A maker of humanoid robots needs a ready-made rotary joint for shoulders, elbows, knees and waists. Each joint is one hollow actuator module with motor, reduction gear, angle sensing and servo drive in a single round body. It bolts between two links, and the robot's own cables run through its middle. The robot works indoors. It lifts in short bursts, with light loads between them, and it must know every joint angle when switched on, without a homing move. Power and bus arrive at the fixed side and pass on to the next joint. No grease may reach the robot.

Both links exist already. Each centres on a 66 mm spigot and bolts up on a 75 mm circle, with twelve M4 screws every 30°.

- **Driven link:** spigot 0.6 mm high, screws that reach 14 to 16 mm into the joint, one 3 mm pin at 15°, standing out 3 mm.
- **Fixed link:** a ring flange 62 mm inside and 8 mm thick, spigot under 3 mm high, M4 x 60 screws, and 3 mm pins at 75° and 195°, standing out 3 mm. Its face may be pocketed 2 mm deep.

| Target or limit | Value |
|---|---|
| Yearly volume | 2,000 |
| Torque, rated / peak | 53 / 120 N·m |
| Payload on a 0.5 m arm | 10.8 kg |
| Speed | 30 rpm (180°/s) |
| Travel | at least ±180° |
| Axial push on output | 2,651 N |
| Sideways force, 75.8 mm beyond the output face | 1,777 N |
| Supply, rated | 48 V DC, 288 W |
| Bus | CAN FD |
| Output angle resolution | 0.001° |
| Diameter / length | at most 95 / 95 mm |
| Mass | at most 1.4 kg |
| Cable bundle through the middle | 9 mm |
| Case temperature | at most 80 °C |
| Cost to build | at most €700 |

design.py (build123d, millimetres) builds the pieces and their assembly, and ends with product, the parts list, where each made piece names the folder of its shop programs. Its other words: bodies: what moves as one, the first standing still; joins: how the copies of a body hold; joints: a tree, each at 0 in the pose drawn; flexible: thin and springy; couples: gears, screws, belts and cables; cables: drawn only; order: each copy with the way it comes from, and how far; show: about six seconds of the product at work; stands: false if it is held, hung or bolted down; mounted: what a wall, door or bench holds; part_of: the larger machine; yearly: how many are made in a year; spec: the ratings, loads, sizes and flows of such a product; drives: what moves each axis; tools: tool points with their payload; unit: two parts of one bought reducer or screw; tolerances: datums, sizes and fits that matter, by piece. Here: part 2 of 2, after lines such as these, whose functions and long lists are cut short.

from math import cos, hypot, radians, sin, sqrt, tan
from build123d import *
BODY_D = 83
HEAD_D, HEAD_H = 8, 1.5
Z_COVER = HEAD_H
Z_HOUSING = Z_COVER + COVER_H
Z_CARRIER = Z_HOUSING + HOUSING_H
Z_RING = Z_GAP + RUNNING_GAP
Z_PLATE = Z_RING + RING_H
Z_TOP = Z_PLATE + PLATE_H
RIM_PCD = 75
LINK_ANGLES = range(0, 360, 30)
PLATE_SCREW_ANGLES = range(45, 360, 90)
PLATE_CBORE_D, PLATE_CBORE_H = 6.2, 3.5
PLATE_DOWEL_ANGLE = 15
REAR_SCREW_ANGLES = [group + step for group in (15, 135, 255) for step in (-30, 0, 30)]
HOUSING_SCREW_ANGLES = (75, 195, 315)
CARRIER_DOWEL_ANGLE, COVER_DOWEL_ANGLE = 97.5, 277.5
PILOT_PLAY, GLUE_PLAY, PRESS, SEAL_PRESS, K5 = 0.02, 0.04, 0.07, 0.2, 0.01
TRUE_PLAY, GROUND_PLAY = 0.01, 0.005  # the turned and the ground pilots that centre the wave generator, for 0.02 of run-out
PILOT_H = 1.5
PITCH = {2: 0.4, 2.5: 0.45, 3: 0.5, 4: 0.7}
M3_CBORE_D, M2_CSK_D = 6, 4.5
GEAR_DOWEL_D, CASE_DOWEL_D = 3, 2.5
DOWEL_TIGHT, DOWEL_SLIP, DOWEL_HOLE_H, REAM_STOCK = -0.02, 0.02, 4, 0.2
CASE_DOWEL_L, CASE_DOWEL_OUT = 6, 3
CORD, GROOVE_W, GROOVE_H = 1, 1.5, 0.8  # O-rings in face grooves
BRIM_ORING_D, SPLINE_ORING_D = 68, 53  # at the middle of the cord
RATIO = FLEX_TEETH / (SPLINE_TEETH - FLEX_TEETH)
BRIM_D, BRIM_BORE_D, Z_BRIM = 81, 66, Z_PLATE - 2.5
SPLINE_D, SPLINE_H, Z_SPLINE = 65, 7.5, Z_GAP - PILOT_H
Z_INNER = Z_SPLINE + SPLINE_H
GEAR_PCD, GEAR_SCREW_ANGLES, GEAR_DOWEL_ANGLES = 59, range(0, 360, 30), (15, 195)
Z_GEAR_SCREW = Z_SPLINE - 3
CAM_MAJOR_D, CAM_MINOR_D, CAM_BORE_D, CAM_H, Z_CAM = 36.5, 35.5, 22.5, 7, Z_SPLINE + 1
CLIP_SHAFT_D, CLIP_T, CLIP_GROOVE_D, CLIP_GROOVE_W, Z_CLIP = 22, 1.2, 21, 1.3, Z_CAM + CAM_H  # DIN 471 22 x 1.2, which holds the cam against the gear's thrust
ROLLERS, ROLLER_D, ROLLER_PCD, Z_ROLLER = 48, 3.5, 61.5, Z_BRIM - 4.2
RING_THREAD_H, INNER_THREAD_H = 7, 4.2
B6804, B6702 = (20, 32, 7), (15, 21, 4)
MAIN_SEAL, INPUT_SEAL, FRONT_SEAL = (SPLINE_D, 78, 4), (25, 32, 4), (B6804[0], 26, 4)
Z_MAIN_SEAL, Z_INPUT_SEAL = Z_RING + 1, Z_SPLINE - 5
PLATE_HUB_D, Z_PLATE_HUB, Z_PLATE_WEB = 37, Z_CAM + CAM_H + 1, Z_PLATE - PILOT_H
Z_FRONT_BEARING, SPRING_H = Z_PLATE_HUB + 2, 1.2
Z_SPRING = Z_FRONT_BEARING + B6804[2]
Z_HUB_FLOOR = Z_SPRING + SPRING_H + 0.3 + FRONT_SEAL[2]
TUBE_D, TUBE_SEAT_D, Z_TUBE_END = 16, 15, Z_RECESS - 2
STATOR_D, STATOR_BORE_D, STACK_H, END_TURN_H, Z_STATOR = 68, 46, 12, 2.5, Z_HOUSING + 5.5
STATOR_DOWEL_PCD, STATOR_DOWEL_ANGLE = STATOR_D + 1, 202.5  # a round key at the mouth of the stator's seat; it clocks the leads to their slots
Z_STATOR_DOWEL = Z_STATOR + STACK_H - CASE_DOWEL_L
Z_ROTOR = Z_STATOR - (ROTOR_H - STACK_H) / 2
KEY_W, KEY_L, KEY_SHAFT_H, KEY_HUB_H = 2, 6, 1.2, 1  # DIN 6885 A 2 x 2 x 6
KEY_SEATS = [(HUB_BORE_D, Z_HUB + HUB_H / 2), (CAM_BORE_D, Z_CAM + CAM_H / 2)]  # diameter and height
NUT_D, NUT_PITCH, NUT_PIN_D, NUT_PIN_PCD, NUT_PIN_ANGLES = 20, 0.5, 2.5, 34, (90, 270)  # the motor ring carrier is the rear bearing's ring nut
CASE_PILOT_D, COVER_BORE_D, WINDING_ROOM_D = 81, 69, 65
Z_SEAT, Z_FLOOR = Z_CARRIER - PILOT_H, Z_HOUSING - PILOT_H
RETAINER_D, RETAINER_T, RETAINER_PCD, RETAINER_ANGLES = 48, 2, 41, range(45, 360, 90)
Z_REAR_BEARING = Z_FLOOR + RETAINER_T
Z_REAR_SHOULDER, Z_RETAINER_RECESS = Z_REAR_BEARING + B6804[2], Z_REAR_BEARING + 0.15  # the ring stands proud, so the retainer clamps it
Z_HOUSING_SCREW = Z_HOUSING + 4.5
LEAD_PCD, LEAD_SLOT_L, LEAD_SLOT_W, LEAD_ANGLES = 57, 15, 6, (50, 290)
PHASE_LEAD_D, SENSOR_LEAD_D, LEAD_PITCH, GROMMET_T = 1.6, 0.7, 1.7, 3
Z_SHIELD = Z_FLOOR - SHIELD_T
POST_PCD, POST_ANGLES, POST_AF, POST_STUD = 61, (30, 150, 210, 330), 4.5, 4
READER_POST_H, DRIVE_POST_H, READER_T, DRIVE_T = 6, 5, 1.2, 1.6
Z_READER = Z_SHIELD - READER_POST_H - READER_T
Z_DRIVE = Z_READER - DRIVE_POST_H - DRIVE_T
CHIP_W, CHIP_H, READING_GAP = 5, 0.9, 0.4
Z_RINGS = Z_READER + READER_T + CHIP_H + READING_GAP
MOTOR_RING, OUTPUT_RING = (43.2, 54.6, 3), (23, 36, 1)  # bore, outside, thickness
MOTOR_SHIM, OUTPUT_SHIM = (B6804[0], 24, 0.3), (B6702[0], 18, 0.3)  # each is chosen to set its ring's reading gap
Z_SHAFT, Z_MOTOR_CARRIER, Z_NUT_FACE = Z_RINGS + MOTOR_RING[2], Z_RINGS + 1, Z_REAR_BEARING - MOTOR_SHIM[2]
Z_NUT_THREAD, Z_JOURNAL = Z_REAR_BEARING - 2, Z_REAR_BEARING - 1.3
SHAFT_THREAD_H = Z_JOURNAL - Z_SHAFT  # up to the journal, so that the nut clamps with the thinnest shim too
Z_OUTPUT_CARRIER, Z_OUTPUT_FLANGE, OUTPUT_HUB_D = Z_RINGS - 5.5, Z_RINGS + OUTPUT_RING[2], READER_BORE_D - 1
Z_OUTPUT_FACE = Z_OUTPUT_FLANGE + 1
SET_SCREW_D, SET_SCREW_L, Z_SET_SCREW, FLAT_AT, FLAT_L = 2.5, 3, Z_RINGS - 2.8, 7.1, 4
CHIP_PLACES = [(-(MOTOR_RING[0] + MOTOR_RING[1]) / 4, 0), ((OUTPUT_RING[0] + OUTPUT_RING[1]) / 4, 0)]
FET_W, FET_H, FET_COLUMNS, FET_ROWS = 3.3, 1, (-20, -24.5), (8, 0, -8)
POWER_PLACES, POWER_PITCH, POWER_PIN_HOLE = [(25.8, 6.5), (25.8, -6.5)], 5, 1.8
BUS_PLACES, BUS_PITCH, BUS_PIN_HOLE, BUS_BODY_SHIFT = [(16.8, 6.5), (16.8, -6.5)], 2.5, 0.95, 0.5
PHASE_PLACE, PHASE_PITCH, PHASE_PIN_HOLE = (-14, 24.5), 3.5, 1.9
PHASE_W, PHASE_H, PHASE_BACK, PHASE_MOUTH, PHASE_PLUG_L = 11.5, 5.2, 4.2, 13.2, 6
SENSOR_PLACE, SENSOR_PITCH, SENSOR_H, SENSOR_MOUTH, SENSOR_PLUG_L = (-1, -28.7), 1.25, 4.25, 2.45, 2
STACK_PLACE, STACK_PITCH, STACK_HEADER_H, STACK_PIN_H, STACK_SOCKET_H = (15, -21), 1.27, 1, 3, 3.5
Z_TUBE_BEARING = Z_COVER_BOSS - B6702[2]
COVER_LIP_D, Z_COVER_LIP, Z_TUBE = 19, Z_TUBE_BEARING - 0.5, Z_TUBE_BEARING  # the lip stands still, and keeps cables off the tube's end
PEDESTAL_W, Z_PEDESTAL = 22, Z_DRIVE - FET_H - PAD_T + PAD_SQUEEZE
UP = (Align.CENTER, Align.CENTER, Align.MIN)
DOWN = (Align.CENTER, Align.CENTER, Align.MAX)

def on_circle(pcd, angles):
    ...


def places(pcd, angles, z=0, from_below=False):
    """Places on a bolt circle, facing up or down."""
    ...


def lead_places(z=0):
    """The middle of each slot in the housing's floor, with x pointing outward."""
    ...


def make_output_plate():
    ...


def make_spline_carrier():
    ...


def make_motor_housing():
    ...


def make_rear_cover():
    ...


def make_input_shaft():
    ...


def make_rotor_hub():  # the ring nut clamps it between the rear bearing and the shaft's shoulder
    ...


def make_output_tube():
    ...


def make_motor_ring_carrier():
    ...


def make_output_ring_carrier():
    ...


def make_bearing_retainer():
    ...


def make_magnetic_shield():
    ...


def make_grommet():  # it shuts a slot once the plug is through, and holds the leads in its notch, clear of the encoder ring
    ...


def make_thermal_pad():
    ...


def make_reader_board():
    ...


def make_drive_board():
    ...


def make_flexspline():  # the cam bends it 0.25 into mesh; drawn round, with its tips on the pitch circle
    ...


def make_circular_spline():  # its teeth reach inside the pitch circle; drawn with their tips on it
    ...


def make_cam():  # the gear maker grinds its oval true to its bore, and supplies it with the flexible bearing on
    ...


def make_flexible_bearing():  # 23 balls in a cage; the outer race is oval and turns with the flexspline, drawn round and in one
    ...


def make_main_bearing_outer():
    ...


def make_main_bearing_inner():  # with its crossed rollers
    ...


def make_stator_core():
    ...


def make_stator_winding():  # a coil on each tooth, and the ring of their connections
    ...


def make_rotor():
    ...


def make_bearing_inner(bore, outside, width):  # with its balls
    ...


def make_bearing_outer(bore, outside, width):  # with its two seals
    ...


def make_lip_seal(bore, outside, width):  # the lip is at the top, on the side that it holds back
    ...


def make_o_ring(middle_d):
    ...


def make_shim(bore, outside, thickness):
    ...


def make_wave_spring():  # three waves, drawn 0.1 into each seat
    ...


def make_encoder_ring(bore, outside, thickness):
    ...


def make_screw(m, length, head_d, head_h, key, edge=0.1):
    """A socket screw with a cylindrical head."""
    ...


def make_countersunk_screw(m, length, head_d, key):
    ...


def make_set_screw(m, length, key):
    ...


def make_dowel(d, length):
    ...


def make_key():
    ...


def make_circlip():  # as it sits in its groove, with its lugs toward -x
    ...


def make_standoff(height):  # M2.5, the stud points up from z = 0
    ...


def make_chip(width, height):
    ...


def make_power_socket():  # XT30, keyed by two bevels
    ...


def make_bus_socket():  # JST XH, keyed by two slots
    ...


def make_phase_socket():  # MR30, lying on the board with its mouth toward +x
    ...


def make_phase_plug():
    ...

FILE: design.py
def make_thermistor_socket():  # JST GH, mouth toward +x
    with BuildPart() as socket:
        with Locations((SENSOR_MOUTH, 0, SENSOR_H / 2)):
            Box(4.05, 5.75, SENSOR_H, align=(Align.MAX, Align.CENTER, Align.CENTER))
            Box(3.2, 3.75, 2.8, align=(Align.MAX, Align.CENTER, Align.CENTER), mode=Mode.SUBTRACT)
            with Locations((0, 0, 1.4)):
                Box(3.2, 1.2, 0.8, align=(Align.MAX, Align.CENTER, Align.CENTER), mode=Mode.SUBTRACT)
        with Locations((-1.85, 0)), GridLocations(0, SENSOR_PITCH, 1, 2):
            Box(1.5, 0.3, 0.3, align=UP)
    return socket.part


def make_thermistor_plug():
    with BuildPart() as plug:
        with Locations((SENSOR_MOUTH + SENSOR_PLUG_L, 0, SENSOR_H / 2)):
            Box(SENSOR_PLUG_L + 3.2, 3.77, 2.82, align=(Align.MAX, Align.CENTER, Align.CENTER))
            with Locations((0, 0, 1.4)):
                Box(SENSOR_PLUG_L + 3.2, 1.1, 0.7, align=(Align.MAX, Align.CENTER, Align.CENTER))
    return plug.part


def make_stack_header():  # 2 x 5 pins
    with BuildPart() as header:
        Box(3.4, 5 * STACK_PITCH, STACK_HEADER_H, align=UP)
        with GridLocations(STACK_PITCH, STACK_PITCH, 2, 5):
            Box(0.4, 0.4, STACK_HEADER_H + STACK_PIN_H, align=UP)
    return header.part


def make_stack_socket():
    with BuildPart() as socket:
        Box(3.1, 5 * STACK_PITCH, STACK_SOCKET_H, align=DOWN)
        with Locations((0, 0, -STACK_SOCKET_H)), GridLocations(STACK_PITCH, STACK_PITCH, 2, 5):
            Box(0.45, 0.45, STACK_PIN_H, align=UP, mode=Mode.SUBTRACT)
    return socket.part


def at(z, place=(0, 0)):
    return Pos(*place, z)


Z_DRIVE_TOP = Z_DRIVE + DRIVE_T

if __name__ == "__main__":
    input_inner, input_outer = make_bearing_inner(*B6804), make_bearing_outer(*B6804)
    brim_o_ring, case_dowel, gear_dowel = make_o_ring(BRIM_ORING_D), make_dowel(CASE_DOWEL_D, CASE_DOWEL_L), make_dowel(GEAR_DOWEL_D, 16)
    rear_screw = make_screw(4, 50, HEAD_D, HEAD_H, 2, edge=0.15)
    plate_screw, gear_screw, housing_screw = (make_screw(3, length, 5.5, 3, 2.5) for length in (12, 14, 20))
    retainer_screw, board_screw = make_countersunk_screw(2, 5, M2_CSK_D, 1.3), make_screw(2.5, 5, 4.5, 2.5, 2)
    reader_standoff, drive_standoff = make_standoff(READER_POST_H), make_standoff(DRIVE_POST_H)
    mosfet, encoder_chip = make_chip(FET_W, FET_H), make_chip(CHIP_W, CHIP_H)
    power_socket, bus_socket, grommet, key = make_power_socket(), make_bus_socket(), make_grommet(), make_key()
    assembly = Compound(children=[
        at(Z_COVER) * make_rear_cover(),  # Rear cover-1
        at(Z_HOUSING) * make_motor_housing(),  # Motor housing-1
        at(Z_CARRIER) * make_spline_carrier(),  # Spline carrier-1
        at(Z_RING) * make_main_bearing_outer(),  # Main bearing outer ring-1
        at(Z_INNER) * make_main_bearing_inner(),  # Main bearing inner ring-1
        at(Z_PLATE) * make_output_plate(),  # Output plate-1
        at(Z_TUBE) * make_output_tube(),  # Output tube-1
        at(Z_BRIM) * make_flexspline(),  # Flexspline-1
        at(Z_SPLINE) * make_circular_spline(),  # Circular spline-1
        at(Z_CAM) * make_flexible_bearing(),  # Wave generator bearing-1
        at(Z_SHAFT) * make_input_shaft(),  # Input shaft-1
        at(Z_CAM) * make_cam(),  # Wave generator cam-1
        at(Z_CLIP) * make_circlip(),  # Circlip-1
        *[at(z, (seat_d / 2 - KEY_SHAFT_H, 0)) * key for seat_d, z in KEY_SEATS],  # Key
        at(Z_REAR_SHOULDER) * make_rotor_hub(),  # Rotor hub-1
        at(Z_ROTOR) * make_rotor(),  # Rotor-1
        at(Z_STATOR) * make_stator_core(),  # Stator core-1
        at(Z_STATOR) * make_stator_winding(),  # Stator winding-1
        *[at(z) * input_inner for z in (Z_REAR_BEARING, Z_FRONT_BEARING)],  # Input bearing inner ring
        *[at(z) * input_outer for z in (Z_REAR_BEARING, Z_FRONT_BEARING)],  # Input bearing outer ring
        at(Z_SPRING) * make_wave_spring(),  # Wave spring-1
        at(Z_FLOOR) * make_bearing_retainer(),  # Bearing retainer-1
        at(Z_TUBE_BEARING) * make_bearing_inner(*B6702),  # Tube bearing inner ring-1
        at(Z_TUBE_BEARING) * make_bearing_outer(*B6702),  # Tube bearing outer ring-1
        at(Z_MAIN_SEAL) * make_lip_seal(*MAIN_SEAL),  # Main seal-1
        at(Z_INPUT_SEAL) * make_lip_seal(*INPUT_SEAL),  # Input seal-1
        at(Z_HUB_FLOOR) * Rot(180, 0, 0) * make_lip_seal(*FRONT_SEAL),  # Front seal-1
        *[at(z) * brim_o_ring for z in (Z_BRIM - GROOVE_H / 2, Z_PLATE + GROOVE_H / 2)],  # Brim O-ring
        at(Z_SPLINE - GROOVE_H / 2) * make_o_ring(SPLINE_ORING_D),  # Spline O-ring-1
        at(Z_SHIELD) * make_magnetic_shield(),  # Magnetic shield-1
        *[place * grommet for place in lead_places(Z_FLOOR)],  # Grommet
        at(Z_NUT_FACE) * make_shim(*MOTOR_SHIM),  # Motor ring shim-1
        at(Z_OUTPUT_FACE) * make_shim(*OUTPUT_SHIM),  # Output ring shim-1
        at(Z_MOTOR_CARRIER) * make_motor_ring_carrier(),  # Motor ring carrier-1
        at(Z_OUTPUT_CARRIER) * make_output_ring_carrier(),  # Output ring carrier-1
        at(Z_RINGS) * make_encoder_ring(*MOTOR_RING),  # Motor encoder ring-1
        at(Z_RINGS) * make_encoder_ring(*OUTPUT_RING),  # Output encoder ring-1
        at(Z_READER) * make_reader_board(),  # Reader board-1
        *[at(Z_READER + READER_T, place) * encoder_chip for place in CHIP_PLACES],  # Encoder chip
        at(Z_READER, STACK_PLACE) * make_stack_socket(),  # Stack socket-1
        at(Z_DRIVE) * make_drive_board(),  # Drive board-1
        at(Z_DRIVE_TOP, STACK_PLACE) * make_stack_header(),  # Stack header-1
        *[at(Z_DRIVE - FET_H, (x, y)) * mosfet for y in FET_ROWS for x in FET_COLUMNS],  # MOSFET
        *[at(Z_DRIVE, place) * power_socket for place in POWER_PLACES],  # Power socket
        *[at(Z_DRIVE, place) * bus_socket for place in BUS_PLACES],  # Bus socket
        at(Z_DRIVE_TOP, PHASE_PLACE) * make_phase_socket(),  # Phase socket-1
        at(Z_DRIVE_TOP, PHASE_PLACE) * make_phase_plug(),  # Phase plug-1
        at(Z_DRIVE_TOP, SENSOR_PLACE) * make_thermistor_socket(),  # Thermistor socket-1
        at(Z_DRIVE_TOP, SENSOR_PLACE) * make_thermistor_plug(),  # Thermistor plug-1
        at(Z_PEDESTAL, (sum(FET_COLUMNS) / 2, 0)) * make_thermal_pad(),  # Thermal pad-1
        *[Rot(0, 0, a) * at(Z_SHIELD, (POST_PCD / 2, 0)) * reader_standoff for a in POST_ANGLES],  # Reader standoff
        *[Rot(0, 0, a) * at(Z_READER, (POST_PCD / 2, 0)) * drive_standoff for a in POST_ANGLES],  # Drive standoff
        *[place * board_screw for place in places(POST_PCD, POST_ANGLES, Z_DRIVE, True)],  # Board screw
        at(Z_SET_SCREW, (FLAT_AT + SET_SCREW_L, 0)) * Rot(0, 90, 0) * make_set_screw(SET_SCREW_D, SET_SCREW_L, 1.3),  # Set screw-1
        *[place * retainer_screw for place in places(RETAINER_PCD, RETAINER_ANGLES, Z_FLOOR, True)],  # Retainer screw
        *[place * plate_screw for place in places(RIM_PCD, PLATE_SCREW_ANGLES, Z_TOP - PLATE_CBORE_H)],  # Plate screw
        *[place * gear_screw for place in places(GEAR_PCD, GEAR_SCREW_ANGLES, Z_GEAR_SCREW, True)],  # Gear screw
        *[place * housing_screw for place in places(RIM_PCD, HOUSING_SCREW_ANGLES, Z_HOUSING_SCREW, True)],  # Housing screw
        *[place * rear_screw for place in places(RIM_PCD, REAR_SCREW_ANGLES, Z_COVER, True)],  # Rear screw
        places(RIM_PCD, [PLATE_DOWEL_ANGLE], Z_BRIM - DOWEL_HOLE_H)[0] * make_dowel(GEAR_DOWEL_D, 10),  # Plate dowel-1
        *[place * gear_dowel for place in places(GEAR_PCD, GEAR_DOWEL_ANGLES, Z_INNER + DOWEL_HOLE_H, True)],  # Gear dowel
        *[places(RIM_PCD, [a], z - CASE_DOWEL_OUT)[0] * case_dowel for a, z in ((COVER_DOWEL_ANGLE, Z_HOUSING), (CARRIER_DOWEL_ANGLE, Z_SEAT))],  # Case dowel
        places(STATOR_DOWEL_PCD, [STATOR_DOWEL_ANGLE], Z_STATOR_DOWEL)[0] * case_dowel,  # Case dowel-3
    ])


def copies(name, count):
    return [f"{name}-{k + 1}" for k in range(count)]


def tapped(m, pcd, angles, start, end):
    return [{"male": False, "d": m, "pitch": PITCH[m], "from": [x, y, start], "to": [x, y, end]} for x, y in on_circle(pcd, angles)]


def nut_thread(male, start, end):
    return [{"male": male, "d": NUT_D, "pitch": NUT_PITCH, "from": [0, 0, start], "to": [0, 0, end]}]


def standoff(height):
    return {"bought": f"hexagon standoff M2.5 x {height}, male and female", "material": "brass C360", "finish": "brass", "grams": height / 8,
            "threads": [{"male": True, "d": 2.5, "pitch": PITCH[2.5], "from": [0, 0, 0], "to": [0, 0, POST_STUD]}, *tapped(2.5, 0, [0], -height, POST_STUD - height)]}


def lead(d, finish, angle, aside, plug, height):
    """A lead from the winding, down through its grommet's notch, and round into the back of its plug."""
    x, y, _ = (Rot(0, 0, angle) * Pos((LEAD_PCD + LEAD_SLOT_W - LEAD_PITCH) / 2, aside, 0)).position
    z = Z_DRIVE_TOP + height / 2
    return {"d": d, "finish": finish, "through": [["case", [x, y, Z_STATOR - END_TURN_H], [0, 0, -1]], ["case", [x, y, z + 7], [0, 0, -1]],
                                                  ["case", [x - 7, plug[1], z], [-1, 0, 0]], ["case", [*plug, z], [-1, 0, 0]]]}


def pilots(datum, *fits):
    """The closer bands on a piece's drawing; each fit is a diameter, the height at which it begins, and its ISO 286 class."""
    return {"general": "ISO 2768-mK", "features": [{"at": [d / 2, 0, z + PILOT_H / 2 - datum], "size": size} for d, z, size in fits]}


def put(*names, way, travel=30):
    return {"put": [n for name in names for n in ([name] if isinstance(name, str) else name)], "from": way, "travel": travel}


FRONT, REAR, SIDE = [0, 0, 1], [0, 0, -1], [1, 0, 0]
# A gear maker supplies the set and the main bearing, its seal included, to this module's flanges
GEAR_SET = "strain wave reducer component set with hollow wave generator, size 20, hat type, 101:1"
MAIN_BEARING = "crossed roller bearing 52.5 x 83 x 22"
# Seals and bearings take 0.07 N m of the motor's torque, and the gear passes on 70% of the rest: 53 N m rated, and 129 N m at the peak current
MOTOR = "frameless torque motor kit 68 x 12, 48 V 6 A 288 W, 0.82 N m at 3030 rpm, 1.9 N m at 15.9 A peak, with 10k thermistor"
INPUT_BEARING, TUBE_BEARING = "ball bearing 6804-2RZ 20 x 32 x 7 with non-contact seals", "sealed ball bearing 6702-2RS 15 x 21 x 4"

product = {
    "name": "R83 robot joint module",
    "yearly": 2000,
    "pieces": {
        "Output plate": {"folder": "output_plate", "material": "aluminium 7075-T6", "finish": "black anodised"},
        "Spline carrier": {"folder": "spline_carrier", "material": "aluminium 7075-T6", "finish": "aluminium"},
        "Motor housing": {"folder": "motor_housing", "material": "aluminium 7075-T6", "finish": "#323232 anodised"},
        "Rear cover": {"folder": "rear_cover", "material": "aluminium 6061-T6", "finish": "black anodised"},
        "Input shaft": {"folder": "input_shaft", "material": "alloy steel 42CrMo4", "finish": "steel", "threads": nut_thread(True, 0, SHAFT_THREAD_H)},
        "Rotor hub": {"folder": "rotor_hub", "material": "aluminium 6061-T6", "finish": "aluminium"},
        "Output tube": {"folder": "output_tube", "material": "aluminium 7075-T6", "finish": "black anodised"},
        "Motor ring carrier": {"folder": "motor_ring_carrier", "material": "aluminium 7075-T6", "finish": "aluminium",
                               "threads": nut_thread(False, Z_SHAFT - Z_MOTOR_CARRIER, Z_NUT_THREAD - Z_MOTOR_CARRIER)},
        "Output ring carrier": {"folder": "output_ring_carrier", "material": "aluminium 6061-T6", "finish": "aluminium",
                                "threads": [{"male": False, "d": SET_SCREW_D, "pitch": PITCH[SET_SCREW_D], "from": [OUTPUT_HUB_D / 2, 0, Z_SET_SCREW - Z_OUTPUT_CARRIER],
                                             "to": [B6702[0] / 2, 0, Z_SET_SCREW - Z_OUTPUT_CARRIER]}]},
        "Bearing retainer": {"folder": "bearing_retainer", "material": "steel DC01", "finish": "zinc steel"},
        "Magnetic shield": {"folder": "magnetic_shield", "material": "steel DC01", "finish": "zinc steel"},
        "Thermal pad": {"folder": "thermal_pad", "material": "silicone", "finish": "blue rubber"},  # a soft ceramic-filled gap pad, 6 W/mK
        "Grommet": {"folder": "grommet", "material": "silicone", "finish": "grey rubber"},
        "Reader board": {"folder": "reader_board", "material": "FR4", "finish": "green"},
        "Drive board": {"folder": "drive_board", "material": "FR4", "finish": "green"},
        "Flexspline": {"bought": GEAR_SET, "material": "alloy steel 42CrMo4", "finish": "steel", "grams": 45},
        "Circular spline": {"bought": GEAR_SET, "material": "ductile iron", "finish": "steel", "grams": 61},
        "Wave generator bearing": {"bought": GEAR_SET, "material": "bearing steel 100Cr6", "finish": "steel", "grams": 27},
        "Wave generator cam": {"bought": GEAR_SET, "material": "steel C45", "finish": "steel", "grams": 27},
        "Main bearing outer ring": {"bought": MAIN_BEARING, "material": "bearing steel 100Cr6", "finish": "aluminium", "grams": 218,
                                    "threads": tapped(4, RIM_PCD, LINK_ANGLES, Z_BRIM - Z_RING, Z_BRIM - Z_RING - RING_THREAD_H)
                                    + tapped(3, RIM_PCD, PLATE_SCREW_ANGLES, Z_BRIM - Z_RING, Z_BRIM - Z_RING - RING_THREAD_H)},
        "Main bearing inner ring": {"bought": MAIN_BEARING, "material": "bearing steel 100Cr6", "finish": "steel", "grams": 95,
                                    "threads": tapped(3, GEAR_PCD, GEAR_SCREW_ANGLES, 0, INNER_THREAD_H)},
        "Stator core": {"bought": MOTOR, "material": "silicon steel", "finish": "dark grey paint", "grams": 102},
        "Stator winding": {"bought": MOTOR, "material": "copper", "finish": "copper", "grams": 57},
        "Rotor": {"bought": MOTOR, "material": "steel", "finish": "nickel", "grams": 41},  # NdFeB magnets on a steel ring
        "Input bearing inner ring": {"bought": INPUT_BEARING, "material": "bearing steel 100Cr6", "finish": "steel", "grams": 8.5},
        "Input bearing outer ring": {"bought": INPUT_BEARING, "material": "bearing steel 100Cr6", "finish": "steel", "grams": 9.5},
        "Tube bearing inner ring": {"bought": TUBE_BEARING, "material": "bearing steel 100Cr6", "finish": "steel", "grams": 1.7},
        "Tube bearing outer ring": {"bought": TUBE_BEARING, "material": "bearing steel 100Cr6", "finish": "steel", "grams": 2},
        "Wave spring": {"bought": "wave spring washer 24.8 x 31.6 x 0.4, 2.4 high when free, 60 N at 1.2, 100 N when flat", "material": "spring steel", "finish": "blackened steel", "grams": 1, "flexible": True},
        "Main seal": {"bought": "rotary shaft lip seal 65 x 78 x 4 NBR", "material": "rubber NBR", "finish": "black rubber", "grams": 6},
        "Input seal": {"bought": "rotary shaft lip seal 25 x 32 x 4 FKM", "material": "rubber FKM", "finish": "brown rubber", "grams": 2},
        "Front seal": {"bought": "rotary shaft lip seal 20 x 26 x 4 FKM", "material": "rubber FKM", "finish": "brown rubber", "grams": 1.4},
        "Motor ring shim": {"bought": "shim ring 20 x 24 x 0.3, from a set in steps of 0.05", "material": "stainless steel 304", "finish": "steel", "grams": 0.3},
        "Output ring shim": {"bought": "shim ring 15 x 18 x 0.3, from a set in steps of 0.05", "material": "stainless steel 304", "finish": "steel", "grams": 0.2},
        "Brim O-ring": {"bought": "ORING 67x1", "material": "rubber NBR"},
        "Spline O-ring": {"bought": "ORING 52x1", "material": "rubber NBR"},
        "Motor encoder ring": {"bought": "two-track encoder magnet ring 43.2 x 54.6 x 3", "material": "bonded ferrite", "finish": "#3a3028 plastic", "grams": 9},
        "Output encoder ring": {"bought": "two-track encoder magnet ring 23 x 36 x 1", "material": "bonded ferrite", "finish": "#3a3028 plastic", "grams": 2.1},
        "Encoder chip": {"bought": "nonius magnetic encoder chip, 19 bits, DFN 5 x 5, 5 V", "material": "epoxy", "finish": "black plastic", "grams": 0.1},
        "MOSFET": {"bought": "MOSFET CSD19537Q3, 100 V, 0.3 W lost at rated current", "material": "epoxy", "finish": "black plastic", "grams": 0.05},
        "Power socket": {"bought": "connector XT30UPB-M, 15 A, 30 A peak", "material": "PA6", "finish": "yellow plastic", "grams": 0.9},
        "Bus socket": {"bought": "connector JST B3B-XH-A", "material": "PA6", "finish": "white plastic", "grams": 0.4},
        "Phase socket": {"bought": "connector MR30PW-M, 15 A, 30 A peak", "material": "PA6", "finish": "yellow plastic", "grams": 1.6},
        "Phase plug": {"bought": "plug MR30-FB, 15 A, 30 A peak", "material": "PA6", "finish": "yellow plastic", "grams": 1.4},
        "Thermistor socket": {"bought": "connector JST SM02B-GHS-TB", "material": "PA6", "finish": "white plastic", "grams": 0.1},
        "Thermistor plug": {"bought": "plug JST GHR-02V-S", "material": "PA6", "finish": "white plastic", "grams": 0.1},
        "Stack header": {"bought": "pin header 2 x 5, pitch 1.27", "material": "PA6", "finish": "black plastic", "grams": 0.2},
        "Stack socket": {"bought": "pin socket 2 x 5, pitch 1.27", "material": "PA6", "finish": "black plastic", "grams": 0.2},
        "Reader standoff": standoff(READER_POST_H),
        "Drive standoff": standoff(DRIVE_POST_H),
        "Key": {"bought": "parallel key DIN 6885 A 2 x 2 x 6", "material": "steel C45", "finish": "steel", "grams": 0.2},
        "Circlip": {"bought": "retaining ring for shafts DIN 471 22 x 1.2", "material": "spring steel", "finish": "blackened steel", "grams": 1.5, "flexible": True},
        "Rear screw": {"bought": "socket screw M4 x 50 with extra low head 8 x 1.5", "material": "bolt steel 23MnB4", "finish": "blackened steel", "grams": 4.6,
                       "threads": [{"male": True, "d": 4, "pitch": PITCH[4], "from": [0, 0, 0], "to": [0, 0, -50]}]},
        "Plate screw": {"bought": "ISO4762 M3x12", "finish": "blackened steel"},
        "Gear screw": {"bought": "ISO4762 M3x14", "finish": "blackened steel"},
        "Housing screw": {"bought": "ISO4762 M3x20", "finish": "blackened steel"},
        "Board screw": {"bought": "ISO4762 M2.5x5"},
        "Set screw": {"bought": "ISO4026 M2.5x3"},
        "Retainer screw": {"bought": "ISO10642 M2x5"},
        "Plate dowel": {"bought": "ISO2338 3x10"},
        "Gear dowel": {"bought": "hardened dowel pin ISO 8734 3 x 16", "material": "bearing steel 100Cr6", "finish": "steel", "grams": 0.9},
        "Case dowel": {"bought": "ISO2338 2.5x6"},
    },
    "bodies": {
        "case": ["Rear cover-1", "Motor housing-1", "Spline carrier-1"],
        "output": ["Output plate-1", "Main bearing outer ring-1", "Flexspline-1", "Output tube-1", "Main seal-1", *copies("Brim O-ring", 2), *copies("Plate screw", 4),
                   "Plate dowel-1", "Input bearing outer ring-2", "Wave spring-1", "Front seal-1", "Tube bearing inner ring-1", "Output ring carrier-1",
                   "Output encoder ring-1", "Output ring shim-1", "Set screw-1"],
        "rotor": ["Input shaft-1", "Wave generator cam-1", "Wave generator bearing-1", *copies("Key", 2), "Rotor hub-1", "Rotor-1", *copies("Input bearing inner ring", 2),
                  "Circlip-1", "Motor ring carrier-1", "Motor encoder ring-1", "Motor ring shim-1"],
    },
    # Screws and the ring nut (4 N m, with the shaft held by its slots) take thread locker. Cap screws are class 12.9. The gear's 10 g of grease are not drawn
    # The rear input bearing is clamped on both rings and takes the gear's thrust; the front one slides in the plate, and the tube slides in its bearing.
    "joins": [
        ["Circular spline-1", "Main bearing inner ring-1", "glue"],  # flange sealant, which keeps the grease out of the screw and dowel holes
        ["Output tube-1", "Output plate-1", "press"],  # with retaining compound; this seat alone holds the tube and the output encoder's ring
        ["Output encoder ring-1", "Output ring carrier-1", "glue"],
        ["Main seal-1", "Main bearing outer ring-1", "press"], ["Plate dowel-1", "Main bearing outer ring-1", "press"],
        ["Wave generator bearing-1", "Wave generator cam-1", "press"], ["Wave generator cam-1", "Input shaft-1", "press"], ["Circlip-1", "Input shaft-1", "snap"],
        ["Input bearing inner ring-2", "Input shaft-1", "press"], ["Rotor-1", "Rotor hub-1", "glue"],
        ["Motor encoder ring-1", "Motor ring carrier-1", "glue"], ["Tube bearing outer ring-1", "Rear cover-1", "glue"],
        ["Stator core-1", "Motor housing-1", "glue"],  # epoxy cured at 100 C, so that the housing grips it at any working heat
        ["Input seal-1", "Spline carrier-1", "press"], ["Front seal-1", "Output plate-1", "press"],
        *[[dowel, "Main bearing inner ring-1", "press"] for dowel in copies("Gear dowel", 2)],
        *[[dowel, "Motor housing-1", "press"] for dowel in copies("Case dowel", 3)],
        ["Thermal pad-1", "Rear cover-1", "glue"],  # it sticks by its own tack, and the cover squeezes it
        *[[grommet, "Motor housing-1", "press"] for grommet in copies("Grommet", 2)],
        *[[part, "Reader board-1", "solder"] for part in (*copies("Encoder chip", 2), "Stack socket-1")],
        *[[part, "Drive board-1", "solder"] for part in (*copies("MOSFET", 6), *copies("Power socket", 2), *copies("Bus socket", 2), "Phase socket-1", "Thermistor socket-1", "Stack header-1")],
        ["Phase plug-1", "Phase socket-1", "press"], ["Thermistor plug-1", "Thermistor socket-1", "press"],  # plugged: spring contacts hold the one, a latch the other
    ],
    # The wave generator has no coupling, so the pilots between its bearings and the circular spline are fine-turned to IT6.
    "tolerances": {
        "Output plate": pilots(Z_PLATE, (BRIM_BORE_D - TRUE_PLAY, Z_PLATE_WEB, "js6")),
        "Spline carrier": pilots(Z_CARRIER, (SPLINE_D, Z_SPLINE, "H6"), (CASE_PILOT_D - TRUE_PLAY, Z_SEAT, "js6")),
        "Motor housing": pilots(Z_HOUSING, (CASE_PILOT_D, Z_SEAT, "H6")),
        "Output tube": pilots(Z_TUBE, (TUBE_SEAT_D + PRESS, Z_HUB_FLOOR, "h7")),  # the short press seat, in the plate's H7 bore
    },
    "joints": [
        {"name": "output", "type": "hinge", "on": "case", "moves": "output", "at": [0, 0, Z_ROLLER], "axis": [0, 0, 1]},
        {"name": "rotor", "type": "hinge", "on": "case", "moves": "rotor", "at": [0, 0, Z_REAR_BEARING + B6804[2] / 2], "axis": [0, 0, 1]},
    ],
    "couples": [{"follows": "rotor", "drive": "output", "ratio": -RATIO, "between": ["Wave generator bearing-1", "Flexspline-1"], "unit": True}],
    "drives": [{"joint": "output", "by": ["Stator core-1", "Rotor-1"], "rated": 53, "peak": 120, "speed": 180, "brake": False}],
    "tools": [{"on": "Output plate-1", "at": [0, 0, Z_TOP], "payload_kg": 10.8}],
    # Rails: 48 V from the robot through either power socket, 6 A rated and 15.9 A peak, fused and cut by the robot, whose battery or dump resistor takes what braking returns;
    #   5 V, 0.2 A from the LM5164 converter for the encoders; 3.3 V, 0.1 A from the AP2112 regulator for controller and transceiver.
    # Motor: DRV8353 gate driver, six 100 V MOSFETs and three shunts; three AWG 18 leads to the MR30 plug.
    # Winding thermistor: an analogue input of the STM32G431; two AWG 28 leads to the GH plug.
    # Motor and output encoders: SPI and 5 V through the stack header. Bus: CAN FD through either bus socket; the last joint takes a terminator in the other.
    # Over-voltage: if the supply is cut in motion, at 58 V the controller's comparator shuts the three low switches, and the winding takes the braking energy.
    #   Surges go into the 5 kW diode, which holds 15.9 A at 72 V, under the gate driver's 80 V and the capacitors' 100 V.
    # Heat: rated torque at full speed is a short-time duty; the thermistors on winding and bridge cut the current back to hold the case under 80 C.
    "cables": [
        *[lead(PHASE_LEAD_D, f"{colour} rubber", LEAD_ANGLES[0], k * LEAD_PITCH, (PHASE_PLACE[0] + PHASE_MOUTH + PHASE_PLUG_L, PHASE_PLACE[1] + k * PHASE_PITCH), PHASE_H)
          for k, colour in zip((-1, 0, 1), ("red", "yellow", "black"))],
        *[lead(SENSOR_LEAD_D, "white rubber", LEAD_ANGLES[1], k * 0.5, (SENSOR_PLACE[0] + SENSOR_MOUTH + SENSOR_PLUG_L, SENSOR_PLACE[1] + k * SENSOR_PITCH / 2), SENSOR_H)
          for k in (-1, 1)],
    ],
    # The two splines are meshed first. The wave generator is turned in last, guided by its front bearing, and the gear screws are tightened while it turns.
    "order": [
        {"put": ["Main bearing outer ring-1", "Main bearing inner ring-1"]},
        put("Main seal-1", way=REAR), put(copies("Gear dowel", 2), way=REAR), put("Plate dowel-1", way=FRONT), put("Circular spline-1", way=REAR),
        put("Brim O-ring-1", way=FRONT), put("Flexspline-1", way=FRONT, travel=35),
        {"group": "plate", "steps": [
            {"put": ["Output plate-1"]}, put("Front seal-1", way=REAR), put("Output tube-1", way=REAR), put("Brim O-ring-2", way=REAR, travel=80), put("Wave spring-1", way=REAR, travel=80)]},
        put("@plate", way=FRONT, travel=90), put(copies("Plate screw", 4), way=FRONT),
        {"group": "cam", "steps": [{"put": ["Wave generator cam-1"]}, put("Wave generator bearing-1", way=FRONT)]},

        {"group": "wave generator", "steps": [
            {"put": ["Input shaft-1"]}, put("Key-2", way=SIDE), put("@cam", way=FRONT), put("Circlip-1", way=FRONT),
            put("Input bearing inner ring-2", "Input bearing outer ring-2", way=FRONT)]},
        put("@wave generator", way=REAR, travel=80),
        {"group": "carrier", "steps": [{"put": ["Spline carrier-1"]}, put("Input seal-1", way=FRONT), put("Spline O-ring-1", way=FRONT)]},
        put("@carrier", way=REAR, travel=55), put(copies("Gear screw", 12), way=REAR, travel=65), put("Key-1", way=SIDE, travel=40),
        {"group": "rotor", "steps": [{"put": ["Rotor hub-1"]}, put("Rotor-1", way=REAR)]},
        put("@rotor", way=REAR, travel=50),
        {"group": "motor", "steps": [
            {"put": ["Motor housing-1"]}, put("Case dowel-1", way=REAR), put("Case dowel-2", "Case dowel-3", way=FRONT), put("Stator core-1", "Stator winding-1", way=FRONT),
            put(copies("Grommet", 2), way=REAR), put("Input bearing inner ring-1", "Input bearing outer ring-1", way=REAR), put("Bearing retainer-1", way=REAR),
            put(copies("Retainer screw", 4), way=REAR)]},
        put("@motor", way=REAR, travel=55), put(copies("Housing screw", 3), way=REAR, travel=55),
        put("Magnetic shield-1", way=REAR), put(copies("Reader standoff", 4), way=REAR),
        {"group": "motor encoder", "steps": [{"put": ["Motor ring carrier-1"]}, put("Motor encoder ring-1", way=REAR)]},
        put("Motor ring shim-1", way=REAR), put("@motor encoder", way=REAR),
        {"group": "output encoder", "steps": [{"put": ["Output ring carrier-1"]}, put("Output encoder ring-1", way=REAR)]},
        put("Output ring shim-1", way=REAR), put("@output encoder", way=REAR), put("Set screw-1", way=SIDE, travel=40),
        {"group": "reader", "steps": [{"put": ["Reader board-1"]}, put(copies("Encoder chip", 2), way=FRONT), put("Stack socket-1", way=REAR)]},
        put("@reader", way=REAR), put(copies("Drive standoff", 4), way=REAR),
        {"group": "drive", "steps": [
            {"put": ["Drive board-1"]}, put(copies("MOSFET", 6), way=REAR), put("Stack header-1", "Thermistor socket-1", "Phase socket-1", way=FRONT),
            put(copies("Power socket", 2), copies("Bus socket", 2), way=REAR)]},
        put("@drive", way=REAR), put(copies("Board screw", 4), way=REAR), put("Phase plug-1", "Thermistor plug-1", way=SIDE, travel=50),
        {"group": "cover", "steps": [{"put": ["Rear cover-1"]}, put("Tube bearing inner ring-1", "Tube bearing outer ring-1", way=FRONT), put("Thermal pad-1", way=FRONT)]},
        put("@cover", way=REAR), put(copies("Rear screw", 9), way=REAR, travel=55),
    ],
    "show": [{"move": {"output": 180}, "seconds": 1.6}, {"move": {"output": -180}, "seconds": 3.2}, {"move": {"output": 0}, "seconds": 1.6}],
    # Each link is centred by a spigot in a recess of 66 and clocked by pins of 3 that stand out 3; the driven link takes twelve M4 bolts that reach 14 to 16.
    # The fixed link's flange is a ring, 62 inside for the plugs and 8 thick, relieved 8.5 x 2 over the nine screw heads; it takes twelve M4 x 60, which reach 52.
    "stands": False, "mounted": ["Rear cover-1"], "part_of": "humanoid robot",
    "spec": {"size": [BODY_D, BODY_D, Z_TOP], "grams": 1350, "volts": 48, "watts": 288,
             "mates": [["Output plate-1", f"PCD {RIM_PCD}"], ["Rear cover-1", f"PCD {RIM_PCD}"]],
             "loads": [{"joint": "output", "newton_metres": 120},
                       {"on": "Output plate-1", "newtons": 2651, "way": [0, 0, -1], "at": [0, 0, Z_TOP]},
                       {"on": "Output plate-1", "newtons": 1777, "way": [1, 0, 0], "at": [0, 0, Z_ROLLER + 89.5]}]},  # on the link, where it tilts the bearing with 159 N m
}
